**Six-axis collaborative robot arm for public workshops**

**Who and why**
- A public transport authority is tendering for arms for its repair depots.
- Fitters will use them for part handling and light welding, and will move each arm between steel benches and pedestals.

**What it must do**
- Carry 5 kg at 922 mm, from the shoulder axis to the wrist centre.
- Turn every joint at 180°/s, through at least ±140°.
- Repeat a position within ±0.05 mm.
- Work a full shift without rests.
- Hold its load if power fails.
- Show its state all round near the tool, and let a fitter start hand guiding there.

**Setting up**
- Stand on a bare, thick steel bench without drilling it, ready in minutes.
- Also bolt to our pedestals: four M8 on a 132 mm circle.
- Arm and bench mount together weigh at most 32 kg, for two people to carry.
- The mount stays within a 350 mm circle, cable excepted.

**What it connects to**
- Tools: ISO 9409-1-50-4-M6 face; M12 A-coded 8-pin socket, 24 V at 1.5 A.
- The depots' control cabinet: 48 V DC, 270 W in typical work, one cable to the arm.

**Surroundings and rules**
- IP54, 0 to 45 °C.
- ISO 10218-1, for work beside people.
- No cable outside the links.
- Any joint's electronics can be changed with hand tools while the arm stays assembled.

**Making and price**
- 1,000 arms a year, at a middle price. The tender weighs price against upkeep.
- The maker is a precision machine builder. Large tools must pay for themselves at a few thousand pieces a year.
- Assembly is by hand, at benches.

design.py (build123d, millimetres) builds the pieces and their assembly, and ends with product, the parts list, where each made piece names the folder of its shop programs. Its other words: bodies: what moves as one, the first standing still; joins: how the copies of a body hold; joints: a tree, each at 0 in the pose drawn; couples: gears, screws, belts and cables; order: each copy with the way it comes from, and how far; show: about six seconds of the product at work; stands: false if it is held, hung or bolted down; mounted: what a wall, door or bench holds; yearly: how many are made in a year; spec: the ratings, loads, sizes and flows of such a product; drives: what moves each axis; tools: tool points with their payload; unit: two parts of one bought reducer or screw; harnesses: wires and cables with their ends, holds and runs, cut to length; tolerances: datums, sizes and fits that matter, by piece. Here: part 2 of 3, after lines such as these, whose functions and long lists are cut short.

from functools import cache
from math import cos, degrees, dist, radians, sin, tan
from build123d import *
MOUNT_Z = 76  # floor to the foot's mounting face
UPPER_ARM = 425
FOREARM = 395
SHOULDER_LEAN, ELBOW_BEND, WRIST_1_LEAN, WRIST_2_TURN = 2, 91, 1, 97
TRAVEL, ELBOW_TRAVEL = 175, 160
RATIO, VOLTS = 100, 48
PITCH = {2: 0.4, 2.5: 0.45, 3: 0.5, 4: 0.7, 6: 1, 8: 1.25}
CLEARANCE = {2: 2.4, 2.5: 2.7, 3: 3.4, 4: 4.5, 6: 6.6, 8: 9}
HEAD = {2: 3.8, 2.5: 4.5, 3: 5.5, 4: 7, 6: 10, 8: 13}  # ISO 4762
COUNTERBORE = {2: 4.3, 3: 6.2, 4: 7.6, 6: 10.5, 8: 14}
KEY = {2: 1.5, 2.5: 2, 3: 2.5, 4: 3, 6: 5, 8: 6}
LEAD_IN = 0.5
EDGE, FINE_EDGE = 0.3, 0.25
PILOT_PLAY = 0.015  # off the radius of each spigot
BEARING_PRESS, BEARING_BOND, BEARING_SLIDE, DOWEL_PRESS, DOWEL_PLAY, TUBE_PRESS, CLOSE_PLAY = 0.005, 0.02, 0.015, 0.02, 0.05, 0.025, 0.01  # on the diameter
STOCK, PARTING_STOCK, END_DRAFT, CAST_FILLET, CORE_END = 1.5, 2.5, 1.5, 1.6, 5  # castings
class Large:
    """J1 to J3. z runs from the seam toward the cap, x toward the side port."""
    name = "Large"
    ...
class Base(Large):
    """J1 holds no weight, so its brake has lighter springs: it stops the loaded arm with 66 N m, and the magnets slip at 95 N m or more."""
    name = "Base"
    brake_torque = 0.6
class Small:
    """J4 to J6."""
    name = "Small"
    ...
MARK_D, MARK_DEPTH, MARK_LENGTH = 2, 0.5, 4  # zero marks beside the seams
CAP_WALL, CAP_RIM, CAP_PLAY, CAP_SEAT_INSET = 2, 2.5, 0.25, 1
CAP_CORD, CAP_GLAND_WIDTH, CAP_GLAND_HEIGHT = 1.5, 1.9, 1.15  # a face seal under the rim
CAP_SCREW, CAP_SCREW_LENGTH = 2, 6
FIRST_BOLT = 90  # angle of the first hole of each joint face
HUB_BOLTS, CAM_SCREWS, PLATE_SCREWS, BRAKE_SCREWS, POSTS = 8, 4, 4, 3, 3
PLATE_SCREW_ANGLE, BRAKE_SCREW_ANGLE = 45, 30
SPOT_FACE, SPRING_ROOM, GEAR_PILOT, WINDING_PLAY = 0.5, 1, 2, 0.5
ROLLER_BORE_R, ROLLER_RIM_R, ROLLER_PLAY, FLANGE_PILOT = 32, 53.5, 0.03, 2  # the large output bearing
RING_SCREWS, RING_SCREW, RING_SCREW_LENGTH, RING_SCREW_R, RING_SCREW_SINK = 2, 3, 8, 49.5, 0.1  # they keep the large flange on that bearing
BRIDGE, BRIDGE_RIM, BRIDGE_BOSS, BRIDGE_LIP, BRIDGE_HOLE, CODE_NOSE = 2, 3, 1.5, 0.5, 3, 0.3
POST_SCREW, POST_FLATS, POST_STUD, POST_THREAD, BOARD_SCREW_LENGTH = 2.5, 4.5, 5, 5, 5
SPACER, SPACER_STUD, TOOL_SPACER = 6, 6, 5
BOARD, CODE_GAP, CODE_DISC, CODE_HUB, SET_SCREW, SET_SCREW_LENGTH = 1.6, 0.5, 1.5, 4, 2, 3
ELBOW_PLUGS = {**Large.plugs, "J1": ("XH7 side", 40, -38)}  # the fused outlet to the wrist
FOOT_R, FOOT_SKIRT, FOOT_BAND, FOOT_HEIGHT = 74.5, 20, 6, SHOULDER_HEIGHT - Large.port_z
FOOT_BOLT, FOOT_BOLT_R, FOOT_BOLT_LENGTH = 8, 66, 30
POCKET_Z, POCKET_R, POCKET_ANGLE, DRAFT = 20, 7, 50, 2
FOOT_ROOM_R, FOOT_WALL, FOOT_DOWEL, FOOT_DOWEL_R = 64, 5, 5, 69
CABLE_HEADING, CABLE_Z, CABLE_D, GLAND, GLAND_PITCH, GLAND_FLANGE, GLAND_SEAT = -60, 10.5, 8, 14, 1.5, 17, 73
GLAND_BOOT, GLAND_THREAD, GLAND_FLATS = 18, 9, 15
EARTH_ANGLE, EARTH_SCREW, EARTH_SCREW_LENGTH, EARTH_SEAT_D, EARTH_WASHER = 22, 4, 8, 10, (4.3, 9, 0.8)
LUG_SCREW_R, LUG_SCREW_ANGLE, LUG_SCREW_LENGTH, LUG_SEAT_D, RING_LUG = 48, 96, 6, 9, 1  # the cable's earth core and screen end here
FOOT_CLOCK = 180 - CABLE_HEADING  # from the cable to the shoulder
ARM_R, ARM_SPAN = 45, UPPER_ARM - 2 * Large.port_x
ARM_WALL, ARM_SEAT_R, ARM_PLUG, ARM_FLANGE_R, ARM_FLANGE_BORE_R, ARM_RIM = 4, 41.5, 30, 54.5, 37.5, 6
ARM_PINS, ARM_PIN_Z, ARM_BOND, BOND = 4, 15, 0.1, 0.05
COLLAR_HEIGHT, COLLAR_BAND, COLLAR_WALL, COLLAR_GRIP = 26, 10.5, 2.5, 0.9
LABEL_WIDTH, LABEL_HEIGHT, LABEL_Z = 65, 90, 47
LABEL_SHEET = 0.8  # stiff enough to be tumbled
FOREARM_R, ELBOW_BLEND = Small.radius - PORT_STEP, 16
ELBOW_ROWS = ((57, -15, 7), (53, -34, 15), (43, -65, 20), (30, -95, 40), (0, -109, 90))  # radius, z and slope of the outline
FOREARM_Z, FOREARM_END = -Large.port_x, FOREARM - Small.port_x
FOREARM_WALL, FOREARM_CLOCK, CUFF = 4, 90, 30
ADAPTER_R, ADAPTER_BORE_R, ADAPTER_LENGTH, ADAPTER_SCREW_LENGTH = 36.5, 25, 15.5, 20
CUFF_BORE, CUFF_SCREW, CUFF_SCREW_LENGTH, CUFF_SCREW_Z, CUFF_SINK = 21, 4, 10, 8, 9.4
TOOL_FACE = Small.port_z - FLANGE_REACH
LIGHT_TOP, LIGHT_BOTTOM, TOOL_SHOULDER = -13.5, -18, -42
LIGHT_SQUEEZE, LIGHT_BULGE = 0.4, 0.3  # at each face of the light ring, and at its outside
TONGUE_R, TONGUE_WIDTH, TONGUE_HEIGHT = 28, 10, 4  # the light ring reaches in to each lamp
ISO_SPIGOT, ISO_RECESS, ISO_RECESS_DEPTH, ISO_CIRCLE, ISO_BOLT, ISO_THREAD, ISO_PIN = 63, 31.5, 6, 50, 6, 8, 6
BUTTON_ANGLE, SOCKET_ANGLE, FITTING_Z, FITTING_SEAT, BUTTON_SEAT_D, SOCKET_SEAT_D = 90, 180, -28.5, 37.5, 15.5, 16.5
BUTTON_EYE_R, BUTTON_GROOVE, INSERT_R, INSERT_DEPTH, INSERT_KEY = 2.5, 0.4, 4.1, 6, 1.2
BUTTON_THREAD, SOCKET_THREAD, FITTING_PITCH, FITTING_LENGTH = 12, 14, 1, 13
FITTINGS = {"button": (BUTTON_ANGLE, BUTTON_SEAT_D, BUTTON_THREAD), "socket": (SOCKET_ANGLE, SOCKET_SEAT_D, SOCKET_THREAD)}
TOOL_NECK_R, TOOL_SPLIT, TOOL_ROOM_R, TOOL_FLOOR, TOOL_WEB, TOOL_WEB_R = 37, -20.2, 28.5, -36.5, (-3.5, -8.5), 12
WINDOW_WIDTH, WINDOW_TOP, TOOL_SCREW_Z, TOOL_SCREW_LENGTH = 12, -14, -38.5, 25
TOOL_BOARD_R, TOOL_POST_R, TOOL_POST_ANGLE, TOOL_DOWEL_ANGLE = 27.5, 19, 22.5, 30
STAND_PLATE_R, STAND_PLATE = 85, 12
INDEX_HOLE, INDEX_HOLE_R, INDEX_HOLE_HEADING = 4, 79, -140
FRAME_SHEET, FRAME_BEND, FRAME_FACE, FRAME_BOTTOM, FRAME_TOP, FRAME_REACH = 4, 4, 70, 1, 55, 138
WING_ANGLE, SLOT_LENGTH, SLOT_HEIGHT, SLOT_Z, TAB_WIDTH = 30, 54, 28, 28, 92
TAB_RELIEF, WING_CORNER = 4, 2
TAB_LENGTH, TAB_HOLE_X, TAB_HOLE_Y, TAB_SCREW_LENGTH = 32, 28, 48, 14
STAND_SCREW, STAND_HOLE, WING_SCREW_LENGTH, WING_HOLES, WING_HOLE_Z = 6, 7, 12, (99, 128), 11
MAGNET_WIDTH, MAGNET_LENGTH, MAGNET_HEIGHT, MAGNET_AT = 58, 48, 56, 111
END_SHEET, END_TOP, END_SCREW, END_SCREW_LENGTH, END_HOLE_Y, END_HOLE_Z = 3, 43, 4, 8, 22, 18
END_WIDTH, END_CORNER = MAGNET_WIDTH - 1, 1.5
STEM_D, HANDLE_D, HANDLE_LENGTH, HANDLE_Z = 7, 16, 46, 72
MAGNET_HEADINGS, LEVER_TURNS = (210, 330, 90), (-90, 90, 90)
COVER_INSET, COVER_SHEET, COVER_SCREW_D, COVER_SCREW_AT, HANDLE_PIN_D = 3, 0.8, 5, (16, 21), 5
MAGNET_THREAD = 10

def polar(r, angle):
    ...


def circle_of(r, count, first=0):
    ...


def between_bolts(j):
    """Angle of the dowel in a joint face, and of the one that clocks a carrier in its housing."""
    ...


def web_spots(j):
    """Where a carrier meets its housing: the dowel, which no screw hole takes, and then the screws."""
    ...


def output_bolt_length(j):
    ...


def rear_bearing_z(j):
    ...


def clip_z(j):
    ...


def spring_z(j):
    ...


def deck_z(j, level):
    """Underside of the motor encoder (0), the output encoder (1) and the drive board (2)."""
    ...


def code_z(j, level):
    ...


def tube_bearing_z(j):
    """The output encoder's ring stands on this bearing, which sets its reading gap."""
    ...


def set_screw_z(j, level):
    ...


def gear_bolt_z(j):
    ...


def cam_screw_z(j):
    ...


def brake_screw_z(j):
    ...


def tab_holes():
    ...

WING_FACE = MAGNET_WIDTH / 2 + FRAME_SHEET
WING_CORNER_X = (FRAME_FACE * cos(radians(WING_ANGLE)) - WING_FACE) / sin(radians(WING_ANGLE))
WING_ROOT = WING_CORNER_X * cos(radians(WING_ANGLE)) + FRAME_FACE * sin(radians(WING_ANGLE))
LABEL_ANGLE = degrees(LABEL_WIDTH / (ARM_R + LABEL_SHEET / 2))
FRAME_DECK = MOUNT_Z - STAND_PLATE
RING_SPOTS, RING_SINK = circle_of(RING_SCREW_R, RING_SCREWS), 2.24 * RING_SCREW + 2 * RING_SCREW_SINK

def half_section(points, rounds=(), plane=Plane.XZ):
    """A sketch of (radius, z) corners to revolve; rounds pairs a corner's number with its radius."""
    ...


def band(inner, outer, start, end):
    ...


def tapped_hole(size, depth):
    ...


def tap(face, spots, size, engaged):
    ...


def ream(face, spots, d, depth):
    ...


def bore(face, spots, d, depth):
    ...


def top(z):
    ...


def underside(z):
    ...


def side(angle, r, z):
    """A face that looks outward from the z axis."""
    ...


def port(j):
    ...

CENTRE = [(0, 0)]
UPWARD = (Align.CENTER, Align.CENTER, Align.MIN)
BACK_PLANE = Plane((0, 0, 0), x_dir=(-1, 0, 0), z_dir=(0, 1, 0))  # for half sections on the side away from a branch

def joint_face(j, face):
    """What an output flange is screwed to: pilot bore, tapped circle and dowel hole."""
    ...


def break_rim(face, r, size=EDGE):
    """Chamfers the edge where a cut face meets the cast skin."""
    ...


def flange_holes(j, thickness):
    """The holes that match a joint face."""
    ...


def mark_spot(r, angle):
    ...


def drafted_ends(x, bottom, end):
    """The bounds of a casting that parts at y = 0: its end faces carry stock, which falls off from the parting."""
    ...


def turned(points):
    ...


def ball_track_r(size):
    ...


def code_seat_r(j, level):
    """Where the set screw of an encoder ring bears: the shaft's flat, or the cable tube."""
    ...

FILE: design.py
def make_encoder_ring(j, level):
    seat, z = j.tube_r if level else j.rear_bearing[0] / 2, code_z(j, level)
    hub, nose = code_seat_r(j, level) + 3.5, ball_track_r(j.tube_bearing)
    mouth = [(seat, z - CODE_NOSE, 0.2), (nose, z - CODE_NOSE), (nose, z)] if level else [(seat, z, EDGE)]
    with BuildPart() as part:
        revolve(half_section([*mouth, (j.code_r, z), (j.code_r, z + CODE_DISC), (hub, z + CODE_DISC), (hub, z + CODE_HUB), (seat, z + CODE_HUB)]))
        bore(side(0, hub, set_screw_z(j, level)), CENTRE, SET_SCREW, 4)
    return part.part


# ---- Foot; x points along the cable
def pocket_vee(radius, z):
    """The plan of a bolt pocket: a vee with a round root, open to the outside."""
    root = FOOT_BOLT_R - radius / sin(radians(POCKET_ANGLE))
    with BuildSketch(Plane.XY.offset(z)) as vee:
        Polygon((root, 0), *[Vector(root, 0) + Vector(polar(45, way * POCKET_ANGLE)) for way in (-1, 1)], align=None)
        fillet(vee.vertices().sort_by(Axis.X)[0], radius)
    return vee.sketch


def cast_pocket(grow, start):
    with BuildPart() as pocket:
        loft([pocket_vee(POCKET_R + grow + (z - POCKET_Z) * tan(radians(DRAFT)), z) for z in (start, FOOT_HEIGHT - FOOT_BAND)])
    return pocket.part


@cache
def foot_skin():
    slope = tan(radians(DRAFT))
    with BuildPart() as skin:
        revolve(half_section([(0, -STOCK), (FOOT_R + STOCK * slope, -STOCK), (FOOT_R - FOOT_SKIRT * slope, FOOT_SKIRT), (Large.radius + FOOT_BAND * slope, FOOT_HEIGHT - FOOT_BAND),
                              (Large.radius - STOCK * slope, FOOT_HEIGHT + STOCK), (0, FOOT_HEIGHT + STOCK)], rounds=[(2, 30), (3, 10)], plane=BACK_PLANE))
        with PolarLocations(0, 4, 45):
            add(cast_pocket(-2.5, POCKET_Z + STOCK), mode=Mode.SUBTRACT)
    return skin.part


@cache
def foot_room():
    """Drawn downward out of the casting"""
    neck, roof = Large.spigot_r - STOCK, FOOT_HEIGHT - Large.port_ring
    with BuildPart() as room:
        revolve(half_section([(0, -STOCK), (FOOT_ROOM_R, -STOCK), (FOOT_ROOM_R - 1.5, 2 * FOOT_SKIRT), (Large.radius - 3, roof), (neck, roof),
                              (neck - 0.5, FOOT_HEIGHT + STOCK), (0, FOOT_HEIGHT + STOCK)], rounds=[(3, 3)], plane=BACK_PLANE))
        with PolarLocations(0, 4, 45):
            add(cast_pocket(FOOT_WALL, -2 * STOCK), mode=Mode.SUBTRACT)
    return room.part


FOOT_FACE = top(FOOT_HEIGHT) * Rot(0, 0, FOOT_CLOCK)
GLAND_FACE, EARTH_FACE = side(0, GLAND_SEAT, CABLE_Z), side(EARTH_ANGLE, GLAND_SEAT, CABLE_Z)
LUG_FACE = Rot(0, 0, LUG_SCREW_ANGLE) * Pos(LUG_SCREW_R, 0) * underside(FOOT_HEIGHT - Large.port_ring + SPOT_FACE)


def make_foot():
    bolts = circle_of(FOOT_BOLT_R, 4, 45)
    with BuildPart() as part:
        add(foot_skin())
        add(foot_room(), mode=Mode.SUBTRACT)
        split(bisect_by=Plane.XY, keep=Keep.TOP)
        split(bisect_by=Plane.XY.offset(FOOT_HEIGHT), keep=Keep.BOTTOM)
        joint_face(Large, FOOT_FACE)
        break_rim(FOOT_FACE, Large.radius)
        break_rim(underside(0), FOOT_R)
        for angle in range(45, 360, 90):
            extrude(pocket_vee(POCKET_R, POCKET_Z).rotate(Axis.Z, angle), amount=FOOT_HEIGHT, dir=(0, 0, 1), mode=Mode.SUBTRACT)
        bore(top(POCKET_Z), bolts, CLEARANCE[FOOT_BOLT], POCKET_Z)
        ream(underside(0), circle_of(FOOT_DOWEL_R, 2, 90), FOOT_DOWEL + 0.1, FOOT_DOWEL + 1)
        for face, seat, thread in ((GLAND_FACE, GLAND_FLANGE + 1, GLAND), (EARTH_FACE, EARTH_SEAT_D, EARTH_SCREW)):
            bore(face * top(3), CENTRE, seat, 3)
            bore(face, CENTRE, thread, GLAND_SEAT - FOOT_ROOM_R + 2)
        bore(LUG_FACE * top(SPOT_FACE), CENTRE, LUG_SEAT_D, SPOT_FACE)
        tap(LUG_FACE, CENTRE, EARTH_SCREW, LUG_SCREW_LENGTH - RING_LUG)
    return part.part


# ---- Upper arm; z is 0 on the shoulder's port
ARM_PIN_SEATS = [side(360 * k / ARM_PINS, ARM_R, ARM_PIN_Z) for k in range(ARM_PINS)]
TUBE_PIN_SEATS = [end * seat for end in (top(0), underside(ARM_SPAN)) for seat in ARM_PIN_SEATS]


def arm_pin_holes(faces):
    for face in faces:
        bore(face, CENTRE, Large.dowel - DOWEL_PRESS, 2 * Large.dowel)


def arm_flange_outline():
    j, plug = Large, ARM_SEAT_R - ARM_BOND
    return [(ARM_FLANGE_BORE_R, -j.spigot, LEAD_IN), (j.spigot_r - PILOT_PLAY, -j.spigot, LEAD_IN), (j.spigot_r - PILOT_PLAY, 0), (ARM_FLANGE_R, 0, EDGE),
            (ARM_FLANGE_R, ARM_RIM, EDGE), (plug, ARM_RIM), (plug, ARM_RIM + ARM_PLUG, 1), (ARM_FLANGE_BORE_R, ARM_RIM + ARM_PLUG, LEAD_IN)]


def make_arm_flange():
    with BuildPart() as part:
        revolve(half_section(arm_flange_outline()))
        flange_holes(Large, ARM_RIM)
        arm_pin_holes(ARM_PIN_SEATS)
    return part.part


def arm_tube_outline():
    start, end, seat, inner = ARM_RIM, ARM_SPAN - ARM_RIM, ARM_PLUG + 2, ARM_R - ARM_WALL
    return [(ARM_SEAT_R, start, LEAD_IN), (ARM_R, start, 1), (ARM_R, end, 1), (ARM_SEAT_R, end, LEAD_IN),
            (ARM_SEAT_R, end - seat), (inner, end - seat - 1), (inner, start + seat + 1), (ARM_SEAT_R, start + seat)]


def make_arm_tube():
    with BuildPart() as part:
        revolve(half_section(arm_tube_outline()))
        arm_pin_holes(TUBE_PIN_SEATS)
    return part.part


def make_collar():
    """Covers a flange's screws; its lip grips the tube."""
    outer, lip = Large.radius, ARM_R - COLLAR_GRIP
    with BuildPart() as part:
        revolve(half_section([(outer - COLLAR_WALL, 0), (outer, 0), (outer - 0.2, COLLAR_BAND), (ARM_R + 1.3, COLLAR_HEIGHT), (lip, COLLAR_HEIGHT),
                              (lip, COLLAR_HEIGHT - 1.5), (outer - COLLAR_WALL - 0.2, COLLAR_BAND - 0.8)], rounds=[(2, 3), (6, 1)]))
    return part.part


def make_rating_plate():
    with BuildPart() as part:
        revolve(band(ARM_R, ARM_R + LABEL_SHEET, 0, LABEL_HEIGHT).rotate(Axis.Z, -LABEL_ANGLE / 2), revolution_arc=LABEL_ANGLE)
    return part.part


# ---- Forearm; z is 0 on the elbow's seam, x runs toward the wrist
FOREARM_AXIS = Axis((0, 0, FOREARM_Z), (1, 0, 0))
FOREARM_PLANE = Plane((0, 0, FOREARM_Z), x_dir=(0, 0, -1), z_dir=(0, -1, 0))  # for half sections about that axis
CUFF_FACE = side(0, FOREARM_END, FOREARM_Z)


@cache
def forearm_body(wall=0, past=PARTING_STOCK + 1):
    """A tapering dome on the elbow's axis, blended into the tube; with a wall, the room inside it."""
    rows = [(Large.radius - wall, PARTING_STOCK + 1), *[(r - wall * cos(radians(slope)), z + wall * sin(radians(slope))) for r, z, slope in ELBOW_ROWS]]
    tube, end = FOREARM_R - wall, FOREARM_END + past
    with BuildPart() as body:
        with BuildSketch(BACK_PLANE):
            with BuildLine():
                Spline(*rows, tangents=[(0, -1), (-1, 0)])
                Polyline(rows[-1], (0, rows[0][1]), rows[0])
            make_face()
        revolve()
        cuff = [(tube, FOREARM_END - 2 * CUFF), (ADAPTER_R - STOCK, FOREARM_END - CUFF), (ADAPTER_R - STOCK, end)] if wall else [(tube, end)]
        revolve(half_section([(0, 0), (tube, 0), *cuff, (0, end)], plane=FOREARM_PLANE), FOREARM_AXIS)
        fillet(body.edges().filter_by(GeomType.BSPLINE).filter_by_position(Axis.X, 1, Large.radius), ELBOW_BLEND + wall)
        if not wall:
            add(drafted_ends(FOREARM_END, 2 * FOREARM_Z, 0), mode=Mode.INTERSECT)
    return body.part


@cache
def forearm_core():
    with BuildPart() as core:
        add(forearm_body(FOREARM_WALL, CORE_END))
        split(bisect_by=Plane.XY.offset(-Large.port_ring), keep=Keep.BOTTOM)
        revolve(band(0, Large.spigot_r - STOCK, -Large.port_ring, CORE_END))
    return core.part


def cuff_screw_angles():
    return [between_bolts(Small) + 360 * k / Small.bolts for k in range(Small.bolts)]


def make_forearm():
    with BuildPart() as part:
        add(forearm_body())
        add(forearm_core(), mode=Mode.SUBTRACT)
        split(bisect_by=Plane.XY, keep=Keep.BOTTOM)
        split(bisect_by=Plane.YZ.offset(FOREARM_END), keep=Keep.BOTTOM)
        joint_face(Large, top(0) * Rot(0, 0, FOREARM_CLOCK))
        break_rim(top(0), Large.radius)
        break_rim(CUFF_FACE, FOREARM_R)
        bore(top(0), [mark_spot(Large.radius, 0)], MARK_D, MARK_LENGTH)
        revolve(half_section([(0, FOREARM_END), (ADAPTER_R + LEAD_IN, FOREARM_END), (ADAPTER_R, FOREARM_END - LEAD_IN), (ADAPTER_R, FOREARM_END - CUFF_BORE),
                              (0, FOREARM_END - CUFF_BORE)], plane=FOREARM_PLANE), FOREARM_AXIS, mode=Mode.SUBTRACT)
        with Locations(*[CUFF_FACE * side(angle, FOREARM_R + 1, -CUFF_SCREW_Z) for angle in cuff_screw_angles()]):
            CounterSinkHole(CLEARANCE[CUFF_SCREW] / 2, CUFF_SINK / 2 + 1, CUFF_SCREW_LENGTH, 90)
    return part.part


def wrist_adapter_outline():
    j, outer = Small, ADAPTER_R - PILOT_PLAY
    return [(ADAPTER_BORE_R, -j.spigot, LEAD_IN), (j.spigot_r - PILOT_PLAY, -j.spigot, LEAD_IN), (j.spigot_r - PILOT_PLAY, 0), (outer, 0, EDGE),
            (outer, ADAPTER_LENGTH, LEAD_IN), (ADAPTER_BORE_R, ADAPTER_LENGTH, 1)]


def make_wrist_adapter():
    """Screwed to the port of wrist 1; the forearm's cuff goes over it"""
    j = Small
    with BuildPart() as part:
        revolve(half_section(wrist_adapter_outline()))
        bore(top(ADAPTER_LENGTH), circle_of(j.bolt_r, j.bolts, FIRST_BOLT), CLEARANCE[j.bolt], ADAPTER_LENGTH)
        ream(Pos(*polar(j.bolt_r, between_bolts(j))) * underside(0), CENTRE, j.dowel + 0.1, j.dowel + 0.5)
        for angle in cuff_screw_angles():
            bore(side(angle, ADAPTER_R, CUFF_SCREW_Z), CENTRE, CUFF_SCREW, ADAPTER_R - ADAPTER_BORE_R + 1)
    return part.part


# ---- Tool end
TOOL_DOWEL = Pos(*polar(Small.bolt_r, TOOL_DOWEL_ANGLE))


def tool_body_outline():
    j, neck = Small, TOOL_NECK_R - PILOT_PLAY
    return [(TOOL_ROOM_R, TOOL_SPLIT, EDGE), (neck, TOOL_SPLIT, EDGE), (neck, LIGHT_TOP), (j.radius, LIGHT_TOP, 0.2), (j.radius, 0, EDGE), (j.spigot_r, 0, LEAD_IN),
            (j.spigot_r, TOOL_WEB[0]), (TOOL_WEB_R, TOOL_WEB[0], LEAD_IN), (TOOL_WEB_R, TOOL_WEB[1], LEAD_IN), (TOOL_ROOM_R, TOOL_WEB[1])]


def make_tool_body():
    j = Small
    with BuildPart() as part:
        revolve(half_section(tool_body_outline()))
        joint_face(j, top(0))
        with BuildSketch(Plane.XY.offset(TOOL_SPLIT)):  # windows from the lamps to the light ring
            with PolarLocations(j.bolt_r, j.bolts, FIRST_BOLT):
                Rectangle(WINDOW_WIDTH, WINDOW_WIDTH)
        extrude(amount=WINDOW_TOP - TOOL_SPLIT, mode=Mode.SUBTRACT)
        tap(underside(TOOL_SPLIT), circle_of(j.bolt_r, j.bolts, between_bolts(j)), j.bolt, TOOL_SCREW_Z + TOOL_SCREW_LENGTH - TOOL_SPLIT)
        ream(TOOL_DOWEL * underside(TOOL_SPLIT), CENTRE, j.dowel - DOWEL_PRESS, j.dowel)
        bore(underside(TOOL_WEB[1]), circle_of(TOOL_POST_R, POSTS, TOOL_POST_ANGLE), POST_SCREW, TOOL_WEB[0] - TOOL_WEB[1])
    return part.part


def make_light_ring():
    """Translucent silicone, frosted outside and drawn free; squeezed by 15% it seals the tool end. A tongue in each window leads the lamp's light out."""
    with BuildPart() as part:
        revolve(band(TOOL_NECK_R, Small.radius - LIGHT_BULGE, 0, LIGHT_TOP - LIGHT_BOTTOM + 2 * LIGHT_SQUEEZE))
        with BuildSketch():
            with PolarLocations(TONGUE_R, Small.bolts, FIRST_BOLT):
                RectangleRounded(TOOL_NECK_R + 1 - TONGUE_R, TONGUE_WIDTH, 0.5, align=(Align.MIN, Align.CENTER))
        extrude(amount=TONGUE_HEIGHT)
    return part.part


def tool_flange_outline():
    recess, spigot, floor = ISO_RECESS / 2, ISO_SPIGOT / 2, TOOL_FACE + ISO_RECESS_DEPTH
    return [(recess, TOOL_FACE, LEAD_IN), (spigot, TOOL_FACE, LEAD_IN), (spigot, TOOL_SHOULDER), (Small.radius, TOOL_SHOULDER, 1), (Small.radius, LIGHT_BOTTOM, 0.2),
            (TOOL_NECK_R, LIGHT_BOTTOM, EDGE), (TOOL_NECK_R, TOOL_SPLIT), (TOOL_ROOM_R, TOOL_SPLIT, EDGE), (TOOL_ROOM_R, TOOL_FLOOR), (0, TOOL_FLOOR), (0, floor), (recess, floor)]


def make_tool_flange():
    j, face = Small, underside(TOOL_FACE)
    screws = circle_of(j.bolt_r, j.bolts, between_bolts(j))
    with BuildPart() as part:
        revolve(half_section(tool_flange_outline()))
        bore(face, screws, CLEARANCE[j.bolt], TOOL_SPLIT - TOOL_FACE)
        bore(face, screws, COUNTERBORE[j.bolt], TOOL_SCREW_Z - TOOL_FACE)
        ream(TOOL_DOWEL * top(TOOL_SPLIT), CENTRE, j.dowel + DOWEL_PLAY, j.dowel + 0.5)
        with Locations(face), PolarLocations(ISO_CIRCLE / 2, 4, 45):
            add(tapped_hole(ISO_BOLT, ISO_THREAD), mode=Mode.SUBTRACT)
        ream(face, [polar(ISO_CIRCLE / 2, -BUTTON_ANGLE)], ISO_PIN, ISO_PIN)
        for angle, seat, size in FITTINGS.values():
            bore(side(angle, j.radius, FITTING_Z), CENTRE, seat, j.radius - FITTING_SEAT)
            bore(side(angle, FITTING_SEAT, FITTING_Z), CENTRE, size, FITTING_LENGTH)
    return part.part


def make_button():
    with BuildPart() as part:
        revolve(half_section([(0, -FITTING_LENGTH), (BUTTON_THREAD / 2, -FITTING_LENGTH, LEAD_IN), (BUTTON_THREAD / 2, 0), (7, 0), (7, 1.8, 0.8),
                              (4.6, 1.8), (4.6, 1), (4.2, 1), (4.2, 2, EDGE), (0, 2)]))
        revolve(band(BUTTON_EYE_R, BUTTON_EYE_R + BUTTON_GROOVE, 2 - BUTTON_GROOVE, 2), mode=Mode.SUBTRACT)
    return part.part


def make_tool_socket():
    """The shell of a female M12 x 1 socket (IEC 61076-2-101)."""
    return turned([(0, -FITTING_LENGTH), (SOCKET_THREAD / 2, -FITTING_LENGTH, LEAD_IN), (SOCKET_THREAD / 2, 0), (7.9, 0), (7.9, 1.6, EDGE),
                   (6, 1.6, EDGE), (6, -INSERT_DEPTH - 1), (0, -INSERT_DEPTH - 1)])


def make_tool_socket_insert():
    """Carries the 8 contacts; the groove is the key of the A coding."""
    with BuildPart() as part:
        revolve(half_section([(0, -INSERT_DEPTH - 1), (6, -INSERT_DEPTH - 1), (6, -INSERT_DEPTH), (INSERT_R, -INSERT_DEPTH), (INSERT_R, 1), (0, 1)]))
        bore(top(1), CENTRE + circle_of(2.75, 7), 1, INSERT_DEPTH)
        bore(top(1), [(-INSERT_R, 0)], INSERT_KEY, INSERT_DEPTH)
    return part.part


# ---- Stand
def stand_plate_outline():
    return [(0, -STAND_PLATE), (STAND_PLATE_R, -STAND_PLATE, LEAD_IN), (STAND_PLATE_R, 0, 1), (0, 0)]


def make_stand_plate():
    with BuildPart() as part:
        revolve(half_section(stand_plate_outline()))
        bore(top(0), circle_of(FOOT_BOLT_R, 4, CABLE_HEADING + 45), FOOT_BOLT, STAND_PLATE)
        bore(top(0), tab_holes(), STAND_SCREW, STAND_PLATE)
        bore(top(0), [polar(INDEX_HOLE_R, INDEX_HOLE_HEADING)], INDEX_HOLE, STAND_PLATE)
        ream(top(0), circle_of(FOOT_DOWEL_R, 2, CABLE_HEADING + 90), FOOT_DOWEL - DOWEL_PRESS, FOOT_DOWEL)
    return part.part


def wing_screw_seats():
    """On the side plate that faces -y."""
    return [Rot(0, 0, -90 + hand * (90 - WING_ANGLE)) * Pos(r, -hand * WING_FACE, WING_HOLE_Z) * Rot(hand * 90, 0, 0) for hand in (1, -1) for r in WING_HOLES]


def make_side_plate():
    """One side of the frame: a slotted web, two wings for the magnets and, between two relief notches, a tab for the round plate."""
    t, outside = FRAME_SHEET, FRAME_BEND + FRAME_SHEET
    along, across = Vector(polar(1, -WING_ANGLE)), Vector(polar(1, 90 - WING_ANGLE))
    front = Vector(WING_CORNER_X, -FRAME_FACE)
    back = front + Vector(t * tan(radians(WING_ANGLE / 2)), t)
    tip = front + along * (FRAME_REACH - WING_ROOT)
    with BuildPart() as part:
        with BuildSketch(Plane.XY.offset(FRAME_BOTTOM)) as plan:
            Polygon((0, -FRAME_FACE), front, tip, tip + across * t, back, (0, t - FRAME_FACE), align=None)
            fillet(plan.vertices().sort_by_distance(front)[0], FRAME_BEND)
            fillet(plan.vertices().sort_by_distance(back)[0], outside)
            mirror(about=Plane.YZ)
        extrude(amount=FRAME_TOP - FRAME_BOTTOM, dir=(0, 0, 1))
        fillet(part.edges().filter_by(GeomType.LINE).group_by(SortBy.LENGTH)[0], WING_CORNER)
        tab = [(-FRAME_FACE, FRAME_TOP), (t - FRAME_FACE, FRAME_TOP), (t - FRAME_FACE, FRAME_DECK - t), (TAB_LENGTH - FRAME_FACE, FRAME_DECK - t),
               (TAB_LENGTH - FRAME_FACE, FRAME_DECK), (-FRAME_FACE, FRAME_DECK)]
        extrude(half_section(tab, rounds=[(2, FRAME_BEND), (5, outside)], plane=Plane.YZ), amount=TAB_WIDTH / 2, both=True)
        with BuildSketch(Plane.XZ.offset(FRAME_FACE)):
            with Locations((0, SLOT_Z)):
                SlotOverall(SLOT_LENGTH, SLOT_HEIGHT)
            with Locations((0, FRAME_TOP - TAB_RELIEF / 2)), GridLocations(TAB_WIDTH + TAB_RELIEF, 0, 2, 1):
                Rectangle(TAB_RELIEF, TAB_RELIEF)
        extrude(amount=-t, mode=Mode.SUBTRACT)
        bore(top(FRAME_DECK), [(x, -TAB_HOLE_Y) for x in (-TAB_HOLE_X, TAB_HOLE_X)], STAND_HOLE, t)
        for seat in wing_screw_seats():
            bore(seat, CENTRE, STAND_HOLE, t)
    return part.part


END_HOLES = [(-END_HOLE_Y, END_HOLE_Z), (END_HOLE_Y, END_HOLE_Z)]


def make_end_plate():
    with BuildPart() as part:
        with BuildSketch():
            with Locations((0, (FRAME_BOTTOM + END_TOP) / 2)):
                RectangleRounded(END_WIDTH, END_TOP - FRAME_BOTTOM, END_CORNER)
        extrude(amount=END_SHEET)
        bore(top(END_SHEET), END_HOLES, CLEARANCE[END_SCREW], END_SHEET)
    return part.part


MAGNET_END = Pos(MAGNET_LENGTH / 2, 0, 0) * Plane.YZ.location
MAGNET_SIDES = [Pos(r - MAGNET_AT, -hand * MAGNET_WIDTH / 2, WING_HOLE_Z) * Rot(hand * 90, 0, 0) for hand in (1, -1) for r in WING_HOLES]


def make_magnet():
    with BuildPart() as part:
        Box(MAGNET_LENGTH, MAGNET_WIDTH, MAGNET_HEIGHT, align=UPWARD)
        fillet(part.edges().filter_by(Axis.Z), 3)
        chamfer(part.edges().group_by(Axis.Z)[-1], 1.5)
        with Locations(top(MAGNET_HEIGHT)):
            Cylinder(STEM_D, 2, align=UPWARD)
        bore(top(MAGNET_HEIGHT + 2), CENTRE, STEM_D + 0.1, 16)
        for seat in MAGNET_SIDES:
            bore(seat, CENTRE, STAND_SCREW, MAGNET_THREAD)
        bore(MAGNET_END, END_HOLES, END_SCREW, MAGNET_THREAD)
    return part.part


def make_magnet_cover():
    """The bare top plate of a magnet, with the heads of its two screws."""
    x, y = COVER_SCREW_AT
    with BuildPart() as part:
        with BuildSketch(Plane.XY.offset(MAGNET_HEIGHT)):
            RectangleRounded(MAGNET_LENGTH - 2 * COVER_INSET, MAGNET_WIDTH - 2 * COVER_INSET, 2)
            Circle(STEM_D + 0.2, mode=Mode.SUBTRACT)
        extrude(amount=COVER_SHEET)
        with Locations(top(MAGNET_HEIGHT + COVER_SHEET)), Locations((x, y), (-x, -y)):
            Cone(COVER_SCREW_D / 2, COVER_SCREW_D / 2 - LEAD_IN, COVER_SHEET, align=UPWARD)
        with BuildSketch(Plane.XY.offset(MAGNET_HEIGHT + COVER_SHEET)):
            with Locations((x, y), (-x, -y)):
                RegularPolygon(1, 6, major_radius=False)
        extrude(amount=COVER_SHEET, mode=Mode.SUBTRACT)
    return part.part


def make_magnet_lever():
    with BuildPart() as part:
        with Locations(side(0, -HANDLE_D / 2, HANDLE_Z)):
            Cylinder(HANDLE_D / 2, HANDLE_LENGTH, align=UPWARD)
        fillet(part.edges().filter_by(GeomType.CIRCLE), 3)
        with Locations(side(180, HANDLE_D / 2, HANDLE_Z)):
            Cone(HANDLE_PIN_D / 2, HANDLE_PIN_D / 2 - LEAD_IN, 1, align=UPWARD)
        with Locations(top(MAGNET_HEIGHT - 14)):
            Cylinder(STEM_D / 2, HANDLE_Z - MAGNET_HEIGHT + 14, align=UPWARD)
    return part.part


# ---- Standard parts
def key_socket(z, flats, depth):
    with BuildSketch(Plane.XY.offset(z)) as socket:
        RegularPolygon(flats / 2, 6, major_radius=False)
    extrude(socket.sketch, amount=-depth, mode=Mode.SUBTRACT)


def make_cap_screw(d, length):
    with BuildPart() as part:
        revolve(half_section([(0, -length), (d / 2, -length, 0.12 * d), (d / 2, 0), (HEAD[d] / 2, 0), (HEAD[d] / 2, d, 0.1 * d), (0, d)]))
        key_socket(d, KEY[d], 0.55 * d)
    return part.part


def make_sunk_screw(d, length):
    with BuildPart() as part:
        revolve(half_section([(0, -length), (d / 2, -length, 0.1 * d), (d / 2, -0.62 * d), (1.12 * d, 0), (0, 0)]))
        key_socket(0, 0.63 * d, 0.44 * d)
    return part.part

def make_button_screw(d, length):
    rim = {4: 7.6, 6: 10.5}[d] / 2
    with BuildPart() as part:
        with BuildSketch(Plane.XZ):
            with BuildLine():
                Polyline((0.4 * d, 0.55 * d), (0, 0.55 * d), (0, -length), (0.4 * d, -length), (d / 2, 0.1 * d - length), (d / 2, 0), (rim, 0), (rim, 0.08 * d))
                RadiusArc((0.4 * d, 0.55 * d), (rim, 0.08 * d), 1.2 * rim)
            make_face()
        revolve()
        key_socket(0.55 * d, 0.63 * d, 0.33 * d)
    return part.part


def make_set_screw(d, length):
    with BuildPart() as part:
        revolve(half_section([(0, -length), (d / 2, -length, 0.12 * d), (d / 2, 0), (0, 0)]))
        key_socket(0, 0.45 * d, 0.58 * d)
    return part.part


def make_dowel(d):
    return turned([(0, 0), (d / 2, 0, 0.1 * d), (d / 2, 2 * d, 0.1 * d), (0, 2 * d)])


def post_thread(length):
    return min(POST_THREAD, length - 0.8)


def make_standoff(length, stud=POST_STUD):
    with BuildPart() as part:
        with BuildSketch():
            RegularPolygon(POST_FLATS / 2, 6, major_radius=False, rotation=30)
        extrude(amount=length)
        revolve(half_section([(0, -stud), (POST_SCREW / 2, -stud, EDGE), (POST_SCREW / 2, 0), (0, 0)]))
        bore(top(length), CENTRE, POST_SCREW, post_thread(length))
    return part.part


def make_washer(hole, d, thickness):
    return turned([(hole / 2, 0), (d / 2, 0), (d / 2, thickness), (hole / 2, thickness)])


def make_o_ring(bore_d, cord):
    with BuildPart() as part:
        Torus((bore_d + cord) / 2, cord / 2)
    return part.part


def make_strain_relief():
    bore_r = CABLE_D / 2
    with BuildPart() as part:
        revolve(half_section([(bore_r, -GLAND_THREAD), (GLAND / 2, -GLAND_THREAD, LEAD_IN), (GLAND / 2, 0), (GLAND_FLANGE / 2, 0), (GLAND_FLANGE / 2, 3.5, LEAD_IN),
                              (bore_r + 2.3, 3.5), (bore_r + 1.2, GLAND_BOOT), (bore_r, GLAND_BOOT)]))
        with Locations(top(1)), PolarLocations(GLAND_FLATS / 2, 2, 90):
            Box(GLAND, GLAND, GLAND, align=(Align.MIN, Align.CENTER, Align.MIN), mode=Mode.SUBTRACT)
    return part.part


# ---- Frames. Each joint has one on its housing and one on its output, both at the seam.
SIZES = (Large, Large, Large, Small, Small, Small)
FOOT = Pos(0, 0, MOUNT_Z) * Rot(0, 0, CABLE_HEADING)
OUTPUT_1 = HOUSING_1 = Pos(0, 0, MOUNT_Z + FOOT_HEIGHT) * Rot(0, 0, 180)
OUTPUT_2 = HOUSING_1 * port(Large)
HOUSING_2 = OUTPUT_2 * Rot(0, 0, 180 + SHOULDER_LEAN)
HOUSING_3 = HOUSING_2 * Pos(UPPER_ARM, 0, 0) * Rot(0, 0, 180)
ELBOW = HOUSING_3 * Rot(0, 0, 180 - ELBOW_BEND)
OUTPUT_3 = ELBOW * Rot(0, 0, FOREARM_CLOCK)
HOUSING_4 = ELBOW * Pos(FOREARM, 0, FOREARM_Z + Small.port_z) * Rot(0, 180, 0)
OUTPUT_4 = HOUSING_4 * Rot(0, 0, 180 - WRIST_1_LEAN)
HOUSING_5 = OUTPUT_4 * port(Small).inverse()
OUTPUT_5 = HOUSING_5 * Rot(0, 0, 180 - WRIST_2_TURN)
OUTPUT_6 = HOUSING_6 = OUTPUT_5 * port(Small).inverse()
HOUSINGS = (HOUSING_1, HOUSING_2, HOUSING_3, HOUSING_4, HOUSING_5, HOUSING_6)
OUTPUTS = (OUTPUT_1, OUTPUT_2, OUTPUT_3, OUTPUT_4, OUTPUT_5, OUTPUT_6)
ARM_ENDS = (HOUSING_2 * port(Large), HOUSING_3 * port(Large))
MAGNETS = [Rot(0, 0, heading) * Pos(MAGNET_AT, 0, 0) for heading in MAGNET_HEADINGS]
FRAME_SIDES = [Rot(0, 0, heading - 90) for heading in MAGNET_HEADINGS]

WRIST_ADAPTER = HOUSING_4 * port(Small)
RATING_PLATE = ARM_ENDS[0] * Pos(0, 0, LABEL_Z) * Rot(0, 0, -90)
BUTTON, TOOL_SOCKET = (OUTPUT_6 * side(angle, FITTING_SEAT, FITTING_Z) for angle in (BUTTON_ANGLE, SOCKET_ANGLE))
TOOL_BOARD = OUTPUT_6 * underside(TOOL_WEB[1] - TOOL_SPACER)
BOARD_SEATS = [frame * top(deck_z(j, 2)) for frame, j in zip(HOUSINGS, SIZES)]
BOARDS = ("Large drive board-1", "Large drive board-2", "Elbow drive board-1", "Small drive board-1", "Small drive board-2", "Small drive board-3")
PLUGS = (Large.plugs, Large.plugs, ELBOW_PLUGS, Small.plugs, Small.plugs, Small.plugs)
CUFF_SCREWS = [WRIST_ADAPTER * side(angle, FOREARM_R - CUFF_SINK / 2 + 1.12 * CUFF_SCREW, CUFF_SCREW_Z) for angle in cuff_screw_angles()]
WING_SCREWS = [frame * seat for frame in FRAME_SIDES for seat in wing_screw_seats()]
END_SCREWS = [frame * MAGNET_END * Pos(*spot, END_SHEET) for frame in MAGNETS for spot in END_HOLES]

AXES = ("base", "shoulder", "elbow", "wrist 1", "wrist 2", "wrist 3")
LINKS = ("stand and foot", "shoulder link", "upper arm", "forearm", "wrist 1 link", "wrist 2 link", "tool end")
HOUSING_LINKS, OUTPUT_LINKS = (1, 2, 2, 3, 4, 5), (0, 1, 3, 4, 5, 6)
SHARED = ("encoder set screw", "spacer", "board screw", "cable guide", "cap screw")  # the same in both sizes of joint
BASE_OWN = ("brake", "brake disc")


def ring_on(face, r, count, first=0):
    return [face * Pos(*spot) for spot in circle_of(r, count, first)]


@cache
def seats(j):
    """Where the pieces of one joint sit, by what carries them."""
    here, front, rear = [Location()], [top(j.motor_z - j.front_bearing[2])], [top(rear_bearing_z(j))]
    board_top, tube, (dowel, *web_screws) = top(deck_z(j, 2) + BOARD), [top(tube_bearing_z(j))], web_spots(j)
    turning, standing = ("outer", "inner") if j is Large else ("inner", "outer")
    return {
        "output": {
            "output flange": here, "cable tube": here, f"output bearing {turning} ring": here, "flexspline": here, "output encoder ring": here,
            "dowel": [Pos(*polar(j.bolt_r, between_bolts(j)), -j.dowel)],
            "mouth bush": [underside(-j.spigot)], "tube bearing inner ring": tube,
            "output screw": ring_on(top(j.bolt_z), j.bolt_r, j.bolts, FIRST_BOLT),
            "ring screw": ring_on(underside(RING_SCREW_SINK), RING_SCREW_R, RING_SCREWS) if j is Large else [],
            "hub screw": ring_on(underside(j.hub_bolt_z), j.hub_bolt_r, HUB_BOLTS),
            "encoder set screw": [side(0, code_seat_r(j, 1) + SET_SCREW_LENGTH, set_screw_z(j, 1))]},
        "rotor": {
            "rotor shaft": here, "rotor": here, "wave generator": here, "brake disc": here, "motor encoder ring": here,
            "front bearing inner ring": front, "rear bearing inner ring": rear, "circlip": [top(clip_z(j))], "tube seal": [top(j.shaft_z + EDGE)],
            "cam screw": ring_on(underside(cam_screw_z(j)), j.cam_screw_r, CAM_SCREWS),
            "encoder set screw": [side(0, code_seat_r(j, 0) + SET_SCREW_LENGTH, set_screw_z(j, 0))]},
        "housing": {
            "housing": here, "motor carrier": here, "bearing plate": here, "stator": here, "brake": here,
            "circular spline": here, f"output bearing {standing} ring": here, "motor encoder reader": here, "output encoder reader": here,
            "front bearing outer ring": front, "rear bearing outer ring": rear, "tube bearing outer ring": tube,
            "gear ring": here, "encoder bridge": here, "seam seal": here, "carrier dowel": [Pos(*dowel, j.web[0] - j.web_dowel)],
            "shaft seal": [top(j.gear_end)], "wave spring": [top(spring_z(j))],
            "gear screw": ring_on(underside(gear_bolt_z(j)), j.gear_bolt_r, j.gear_bolts),
            "housing screw": [Pos(*spot, j.web[1] - SPOT_FACE) for spot in web_screws],
            "plate screw": ring_on(top(j.plate_end), j.plate_screw_r, PLATE_SCREWS, PLATE_SCREW_ANGLE),
            "brake screw": ring_on(top(brake_screw_z(j)), j.brake_screw_r, BRAKE_SCREWS, BRAKE_SCREW_ANGLE),
            "standoff": ring_on(top(j.plate_end), j.post_r, POSTS),
            "spacer": [seat for level in (0, 1) for seat in ring_on(top(deck_z(j, level) + BOARD), j.post_r, POSTS)],
            "cable guide": [board_top],
            "board screw": ring_on(board_top, j.post_r, POSTS),
            "cap seal": [top(j.length - CAP_RIM + CAP_GLAND_HEIGHT / 2)], "cap": [top(j.length)], "trim ring": [top(j.length)],
            "cap screw": ring_on(top(j.length), j.lug_r, j.lugs, j.lug_angle)}}


def kind(n, piece):
    """Whose piece joint n takes: that of its size, the base's own, or the one that all six share."""
    return None if piece in SHARED else Base if n == 0 and piece in BASE_OWN else SIZES[n]


def fitted(size, piece, shape):
    """The copies of a piece in all joints that take it."""
    return [(OUTPUTS if carrier == "output" else HOUSINGS)[n] * seat * shape
            for n, j in enumerate(SIZES) if kind(n, piece) is size for carrier, pieces in seats(j).items() for seat in pieces.get(piece, ())]


def placed(frames, shape):
    return [frame * shape for frame in frames]


def numbered(name, count, first=1):
    return [f"{name}-{first + k}" for k in range(count)]


def copies(n, piece, only=None):
    """The names of that piece's copies in joint n, counted from 0."""
    def carriers(j):
        return [carrier for carrier, pieces in seats(j).items() for _ in pieces.get(piece, ())]

    j, size = SIZES[n], kind(n, piece)
    before = sum(len(carriers(SIZES[k])) for k in range(n) if kind(k, piece) is size)
    names = numbered(f"{size.name} {piece}" if size else piece.capitalize(), len(carriers(j)), before + 1)
    return [name for name, carrier in zip(names, carriers(j)) if only in (None, carrier)]


def one(n, piece):
    return copies(n, piece)[0]


def carried(n, carrier):
    return [copy for piece in seats(SIZES[n])[carrier] for copy in copies(n, piece, carrier)]


def point(frame, x=0, y=0, z=0):
    return [round(v, 3) for v in (frame * Pos(x, y, z)).position]


def way(frame, x=0, y=0, z=0):
    return [round(v, 6) for v in ((frame * Pos(x, y, z)).position - frame.position).normalized()]


def cap_seal_size(j):
    return round(2 * (j.radius - CAP_SEAT_INSET - CAP_GLAND_WIDTH)), CAP_CORD


def standoff_length(j):
    return deck_z(j, 0) - j.plate_end


# ---- Parts list
WHITE, ORANGE = "#e8e8e4", "#d9481c"
CAST, BAR = "aluminium A356", "aluminium 6061-T6"


def made(name, material, finish):
    return {name: {"folder": name.lower().replace(" ", "_"), "material": material, "finish": finish}}


def unit(name, grams, material="steel", finish="steel", **more):
    return {"bought": name, "grams": grams, "material": material, "finish": finish, **more}


def socket_screw(d, length):
    return {"bought": f"ISO4762 M{d}x{length}"}


def thread(face, d, length, male=False, pitch=None):
    return {"male": male, "d": d, "pitch": pitch or PITCH[d], "from": point(face), "to": point(face, z=-length)}


def standoff(length, stud=POST_STUD):
    return unit(f"hex standoff M{POST_SCREW} x {length:g}, male-female, stud {stud}", round(0.13 * length, 1), "steel", "nickel",
                threads=[thread(top(0), POST_SCREW, stud, True), thread(top(length), POST_SCREW, post_thread(length))])


def dowel_pin(d):
    return {"bought": f"ISO2338 {d}x{2 * d}"}


def bright(name):
    return {"bought": name, "finish": "zinc steel"}


def brake_name(j):
    return f"spring-applied brake {2 * j.brake_r:g} x {j.brake_end - j.plate_end:g}, {j.brake_torque} N m, {VOLTS} V {j.brake_watts} W"


def joint_pieces(j):
    def by_size(large, small):
        return large if j is Large else small

    gear = f"strain wave reducer size {by_size(25, 17)}, {RATIO}:1, " + by_size("high-torque cup set 85 x 34, hollow", "short cup set 60 x 12.5, hollow")
    motor = f"frameless servo motor {2 * j.stator_r} x {j.stack + 2 * j.winding:g}, {VOLTS} V, {j.motor_watts} W, {by_size(1.6, 0.32)} N m, 3000 rpm, with thermistor"
    bore_r, outer_r, width = by_size((ROLLER_BORE_R, ROLLER_RIM_R, j.ring_z - j.rim), (j.pilot_r, j.gear_r, j.spline_z - j.hub_z))
    rollers = (f"crossed-roller bearing {2 * bore_r:g} x {2 * outer_r:g} x {width:g}, pitch circle {2 * j.race_r:g}, sealed, with bolt holes, "
               f"tilting moment {by_size(258, 64)} N m")
    ring_threads = [thread(underside(j.rim) * Pos(*spot), RING_SCREW, 2 * RING_SCREW) for spot in RING_SPOTS]
    front = f"ball bearing {by_size(6707, 6705)}-ZZ C3, " + " x ".join(map(str, j.front_bearing))
    tube = f"ball bearing {by_size(6703, 6700)}-ZZ, " + " x ".join(map(str, j.tube_bearing))
    rear = f"BEARING {by_size(6805, 6802)}"
    clip = f"circlip {by_size('DIN 471', 'with inverted lugs AV')} {j.rear_bearing[0]} x {j.clip}"
    fast, slow = (f"magnetic absolute encoder {bits} bit, SSI, 3.3 V, bore {d:g}" for bits, d in ((17, j.rear_bearing[0]), (19, 2 * j.tube_r)))
    bought = {
        "circular spline": unit(gear, by_size(190, 52)),
        "flexspline": unit(gear, by_size(85, 26), threads=[thread(face, j.hub_bolt, j.boss_end - j.spline_z) for face in ring_on(underside(j.spline_z), j.hub_bolt_r, HUB_BOLTS)]),
        "wave generator": unit(gear, by_size(130, 28)),
        "output bearing inner ring": unit(rollers, by_size(290, 105)),
        "output bearing outer ring": unit(rollers, by_size(330, 72), **by_size({"threads": ring_threads}, {})),
        "stator": unit(motor, by_size(465, 105), finish="copper"), "rotor": unit(motor, by_size(285, 40), finish="nickel"),
        "front bearing inner ring": unit(front, by_size(6, 3)), "front bearing outer ring": unit(front, by_size(9, 4)),
        "rear bearing inner ring": {"bought": rear}, "rear bearing outer ring": {"bought": rear},
        "shaft seal": unit("radial shaft seal " + " x ".join(map(str, j.shaft_seal)) + " NBR", by_size(3, 1), "rubber NBR", "black rubber"),
        "tube bearing inner ring": unit(tube, by_size(1.5, 0.7)), "tube bearing outer ring": unit(tube, by_size(2.5, 1.2)),
        "tube seal": unit("radial shaft seal " + " x ".join(map(str, j.tube_seal)) + " NBR", by_size(1.3, 0.5), "rubber NBR", "black rubber"),
        "wave spring": unit(f"wave spring for a bearing of {j.front_bearing[1]} mm, free height 2, {by_size(25, 15)} N at {SPRING_ROOM}", by_size(0.6, 0.2), "spring steel"),
        "circlip": unit(clip, by_size(1.9, 0.7), "spring steel", "blackened steel", flexible=True),
        "brake": unit(brake_name(j), by_size(190, 54), finish="blackened steel"), "brake disc": unit(brake_name(j), by_size(20, 8)),
        "motor encoder reader": unit(fast, by_size(6, 4), "FR4", "green plastic"),
        "output encoder reader": unit(slow, by_size(6, 4), "FR4", "green plastic"),
        **{f"{name} encoder ring": unit(kind, by_size(9, 5), threads=[thread(side(0, code_seat_r(j, level) + 3.5, set_screw_z(j, level)), SET_SCREW, 3.5)])
           for level, (name, kind) in enumerate((("motor", fast), ("output", slow)))},
        "cap seal": {"bought": "ORING {:g}x{:g}".format(*cap_seal_size(j)), "material": "silicone"},
        "standoff": standoff(standoff_length(j)), "dowel": dowel_pin(j.dowel), "carrier dowel": dowel_pin(j.web_dowel),
        "output screw": socket_screw(j.bolt, output_bolt_length(j)), "housing screw": socket_screw(j.bolt, j.bolt_length),
        "hub screw": socket_screw(j.hub_bolt, j.hub_bolt_length), "gear screw": socket_screw(j.bolt, j.gear_bolt_length),
        "cam screw": socket_screw(j.screw, j.cam_screw_length),
        "plate screw": socket_screw(j.screw, j.plate_screw_length), "brake screw": socket_screw(j.screw, j.brake_screw_length)}
    return {
        **made(f"{j.name} housing", CAST, f"{WHITE} paint"), **made(f"{j.name} cap", "PBT-GF30", f"{WHITE} plastic"),
        **made(f"{j.name} trim ring", "TPU", f"{ORANGE} plastic"), **made(f"{j.name} output flange", "steel C45", "blackened steel"),
        **made(f"{j.name} seam seal", "rubber NBR", "black rubber"), **made(f"{j.name} mouth bush", "PA6", "black plastic"),
        **made(f"{j.name} gear ring", BAR, "aluminium"), **made(f"{j.name} encoder bridge", BAR, "aluminium"),
        **made(f"{j.name} cable tube", "alloy steel 42CrMo4", "steel"), **made(f"{j.name} motor carrier", BAR, "aluminium"),
        **made(f"{j.name} rotor shaft", "alloy steel 42CrMo4", "steel"), **made(f"{j.name} bearing plate", BAR, "aluminium"),
        **made(f"{j.name} drive board", "FR4", "green plastic"), **{f"{j.name} {name}": piece for name, piece in bought.items()}}


PIECES = {
    **made("Side plate", "stainless steel 304", "stainless steel"), **made("End plate", "mild steel S235", "blackened steel"),
    **made("Stand plate", BAR, "aluminium"), **made("Foot", CAST, f"{WHITE} paint"),
    **made("Arm tube", BAR, f"{WHITE} paint"), **made("Arm flange", BAR, "aluminium"), **made("Collar", "TPE", "#8b8e94 plastic"),
    **made("Rating plate", "aluminium 1050-H14", "aluminium"), **made("Forearm", CAST, f"{WHITE} paint"), **made("Wrist adapter", BAR, "aluminium"),
    **made("Tool body", BAR, "aluminium"), **made("Tool flange", BAR, "aluminium"), **made("Light ring", "silicone", "#f4f4f0 plastic"),
    **made("Elbow drive board", "FR4", "green plastic"), **made("Tool board", "FR4", "green plastic"), **made("Cable guide", "PA6", "black plastic"),
    **joint_pieces(Large), **joint_pieces(Small),
    "Base brake": unit(brake_name(Base), 190, finish="zinc steel"), "Base brake disc": unit(brake_name(Base), 20),
    "Large ring screw": {"bought": f"ISO10642 M{RING_SCREW}x{RING_SCREW_LENGTH}"},
    "Magnet": unit("switchable magnet 1.8 kN with lever and detent", 1050, finish="#d8b010 paint",
                   threads=[thread(face, STAND_SCREW, MAGNET_THREAD) for face in MAGNET_SIDES] + [thread(MAGNET_END * Pos(*spot), END_SCREW, MAGNET_THREAD) for spot in END_HOLES]),
    "Magnet cover": unit("switchable magnet 1.8 kN with lever and detent", 13, finish="zinc steel"),
    "Magnet lever": unit("switchable magnet 1.8 kN with lever and detent", 25, finish="black plastic"),
    "Strain relief": unit(f"screw-in cable gland M{GLAND} x {GLAND_PITCH} with bend guard", 4, "PA6", "black plastic", threads=[thread(top(0), GLAND, GLAND_THREAD, True, GLAND_PITCH)]),
    "Button": unit("sealed push button M12, momentary, 24 V 0.1 A", 8, "stainless steel", "stainless steel", threads=[thread(top(0), BUTTON_THREAD, FITTING_LENGTH, True, FITTING_PITCH)]),
    "Tool socket": unit("M12 panel socket, 8 pins, A-coded, 30 V 2 A", 8, "brass", "nickel", threads=[thread(top(0), SOCKET_THREAD, FITTING_LENGTH, True, FITTING_PITCH)]),
    "Tool socket insert": unit("M12 panel socket, 8 pins, A-coded, 30 V 2 A", 1, "PA6", "black plastic"),
    "Wing screw": bright(f"ISO7380 M{STAND_SCREW}x{WING_SCREW_LENGTH}"), "End plate screw": bright(f"ISO7380 M{END_SCREW}x{END_SCREW_LENGTH}"),
    "Tab screw": socket_screw(STAND_SCREW, TAB_SCREW_LENGTH), "Foot bolt": bright(f"ISO4762 M{FOOT_BOLT}x{FOOT_BOLT_LENGTH}"), "Foot dowel": dowel_pin(FOOT_DOWEL),
    "Earth screw": bright(f"ISO7380 M{EARTH_SCREW}x{EARTH_SCREW_LENGTH}"), "Earth washer": bright(f"ISO7089 M{EARTH_SCREW}"),
    "Earth lug screw": bright(f"ISO4762 M{EARTH_SCREW}x{LUG_SCREW_LENGTH}"),
    "Arm screw": socket_screw(Large.bolt, Large.bolt_length), "Arm dowel": dowel_pin(Large.dowel), "Arm pin": dowel_pin(Large.dowel),
    "Adapter screw": socket_screw(Small.bolt, ADAPTER_SCREW_LENGTH), "Adapter dowel": dowel_pin(Small.dowel), "Tool dowel": dowel_pin(Small.dowel),
    "Cuff screw": {"bought": f"ISO10642 M{CUFF_SCREW}x{CUFF_SCREW_LENGTH}"},
    "Tool screw": socket_screw(Small.bolt, TOOL_SCREW_LENGTH), "Spacer": standoff(SPACER, SPACER_STUD), "Tool spacer": standoff(TOOL_SPACER),
    "Board screw": socket_screw(POST_SCREW, BOARD_SCREW_LENGTH),
    "Encoder set screw": {"bought": f"ISO4026 M{SET_SCREW}x{SET_SCREW_LENGTH}"}, "Cap screw": {"bought": f"ISO10642 M{CAP_SCREW}x{CAP_SCREW_LENGTH}"},
}
TOOL_SPACERS, TOOL_BOARD_SCREWS = numbered("Tool spacer", POSTS), numbered("Board screw", POSTS, 6 * POSTS + 1)


# ---- What moves, and what is joined
def bodies():
    own = ([], [],
           ["Arm tube-1", "Rating plate-1", *numbered("Arm flange", 2), *numbered("Collar", 2), *numbered("Arm dowel", 2),
            *numbered("Arm pin", 2 * ARM_PINS), *numbered("Arm screw", 2 * Large.bolts)],
           ["Forearm-1", "Wrist adapter-1", "Adapter dowel-1", *numbered("Adapter screw", Small.bolts), *numbered("Cuff screw", Small.bolts)], [], [],
           ["Tool body-1", "Tool flange-1", "Light ring-1", "Tool board-1", "Cable guide-7", "Button-1", "Tool socket-1", "Tool socket insert-1", "Tool dowel-1",
            *TOOL_SPACERS, *TOOL_BOARD_SCREWS, *numbered("Tool screw", Small.bolts)])
    for n in range(6):
        own[HOUSING_LINKS[n]].extend([*carried(n, "housing"), BOARDS[n]])
        own[OUTPUT_LINKS[n]].extend(carried(n, "output"))
    return {**dict(zip(LINKS, own)), **{f"{axis} rotor": carried(n, "rotor") for n, axis in enumerate(AXES)}, **{f"lever {k}": [f"Magnet lever-{k}"] for k in (1, 2, 3)}}


def joints():
    middles = (0, -SHOULDER_LEAN, ELBOW_BEND, WRIST_1_LEAN, WRIST_2_TURN, 0)
    out = []
    for n, (axis, frame, middle) in enumerate(zip(AXES, HOUSINGS, middles)):
        hinge, travel = {"type": "hinge", "at": point(frame), "axis": way(frame, z=1)}, ELBOW_TRAVEL if axis == "elbow" else TRAVEL
        out.append({"name": axis, "on": LINKS[n], "moves": LINKS[n + 1], "range": [middle - travel, middle + travel], **hinge})
        out.append({"name": f"{axis} rotor", "on": LINKS[HOUSING_LINKS[n]], "moves": f"{axis} rotor", **hinge})
    for k, (frame, turn) in enumerate(zip(MAGNETS, LEVER_TURNS), 1):
        out.append({"name": f"magnet {k}", "type": "hinge", "on": LINKS[0], "moves": f"lever {k}", "at": point(frame, z=MAGNET_HEIGHT), "axis": [0, 0, 1],
                    "range": sorted([0, -2 * turn]), "holds_by": [f"Magnet-{k}", f"Magnet lever-{k}"]})
    return out


def joins():
    """Glue is retaining compound in the drives, epoxy at the arm tube, the mouth bushes and the cable guides, and film under the rating plate."""
    in_joint = (("cable tube", "output flange", "press"), ("rotor", "rotor shaft", "glue"), ("stator", "motor carrier", "glue"),
                ("front bearing inner ring", "rotor shaft", "press"), ("rear bearing inner ring", "rotor shaft", "press"),
                ("rear bearing outer ring", "bearing plate", "glue"), ("shaft seal", "motor carrier", "press"),
                ("tube seal", "rotor shaft", "press"), ("tube bearing outer ring", "encoder bridge", "glue"),
                ("mouth bush", "output flange", "glue"), ("carrier dowel", "motor carrier", "press"), ("trim ring", "cap", "snap"))
    return [*[[one(n, a), one(n, b), how] for n in range(6) for a, b, how in in_joint],
            *[[one(n, "cable guide"), board, "glue"] for n, board in enumerate(BOARDS)],
            *[[pin, "Arm tube-1", "press"] for pin in numbered("Arm pin", 2 * ARM_PINS)], ["Tool dowel-1", "Tool body-1", "press"],
            *[[one(n, "dowel"), host, "press"] for n, host in enumerate(("Foot-1", one(0, "housing"), "Forearm-1", one(4, "housing"), one(5, "housing"), "Tool body-1"))],
            *[[f"Arm dowel-{k}", one(k, "housing"), "press"] for k in (1, 2)], *[[f"Foot dowel-{k}", "Stand plate-1", "press"] for k in (1, 2)],
            *[[f"Arm flange-{k}", "Arm tube-1", "glue"] for k in (1, 2)], *[[f"Collar-{k}", "Arm tube-1", "press"] for k in (1, 2)],
            ["Rating plate-1", "Arm tube-1", "glue"], ["Adapter dowel-1", one(3, "housing"), "press"], ["Cable guide-7", "Tool board-1", "glue"],
            ["Tool socket insert-1", "Tool socket-1", "press"]]
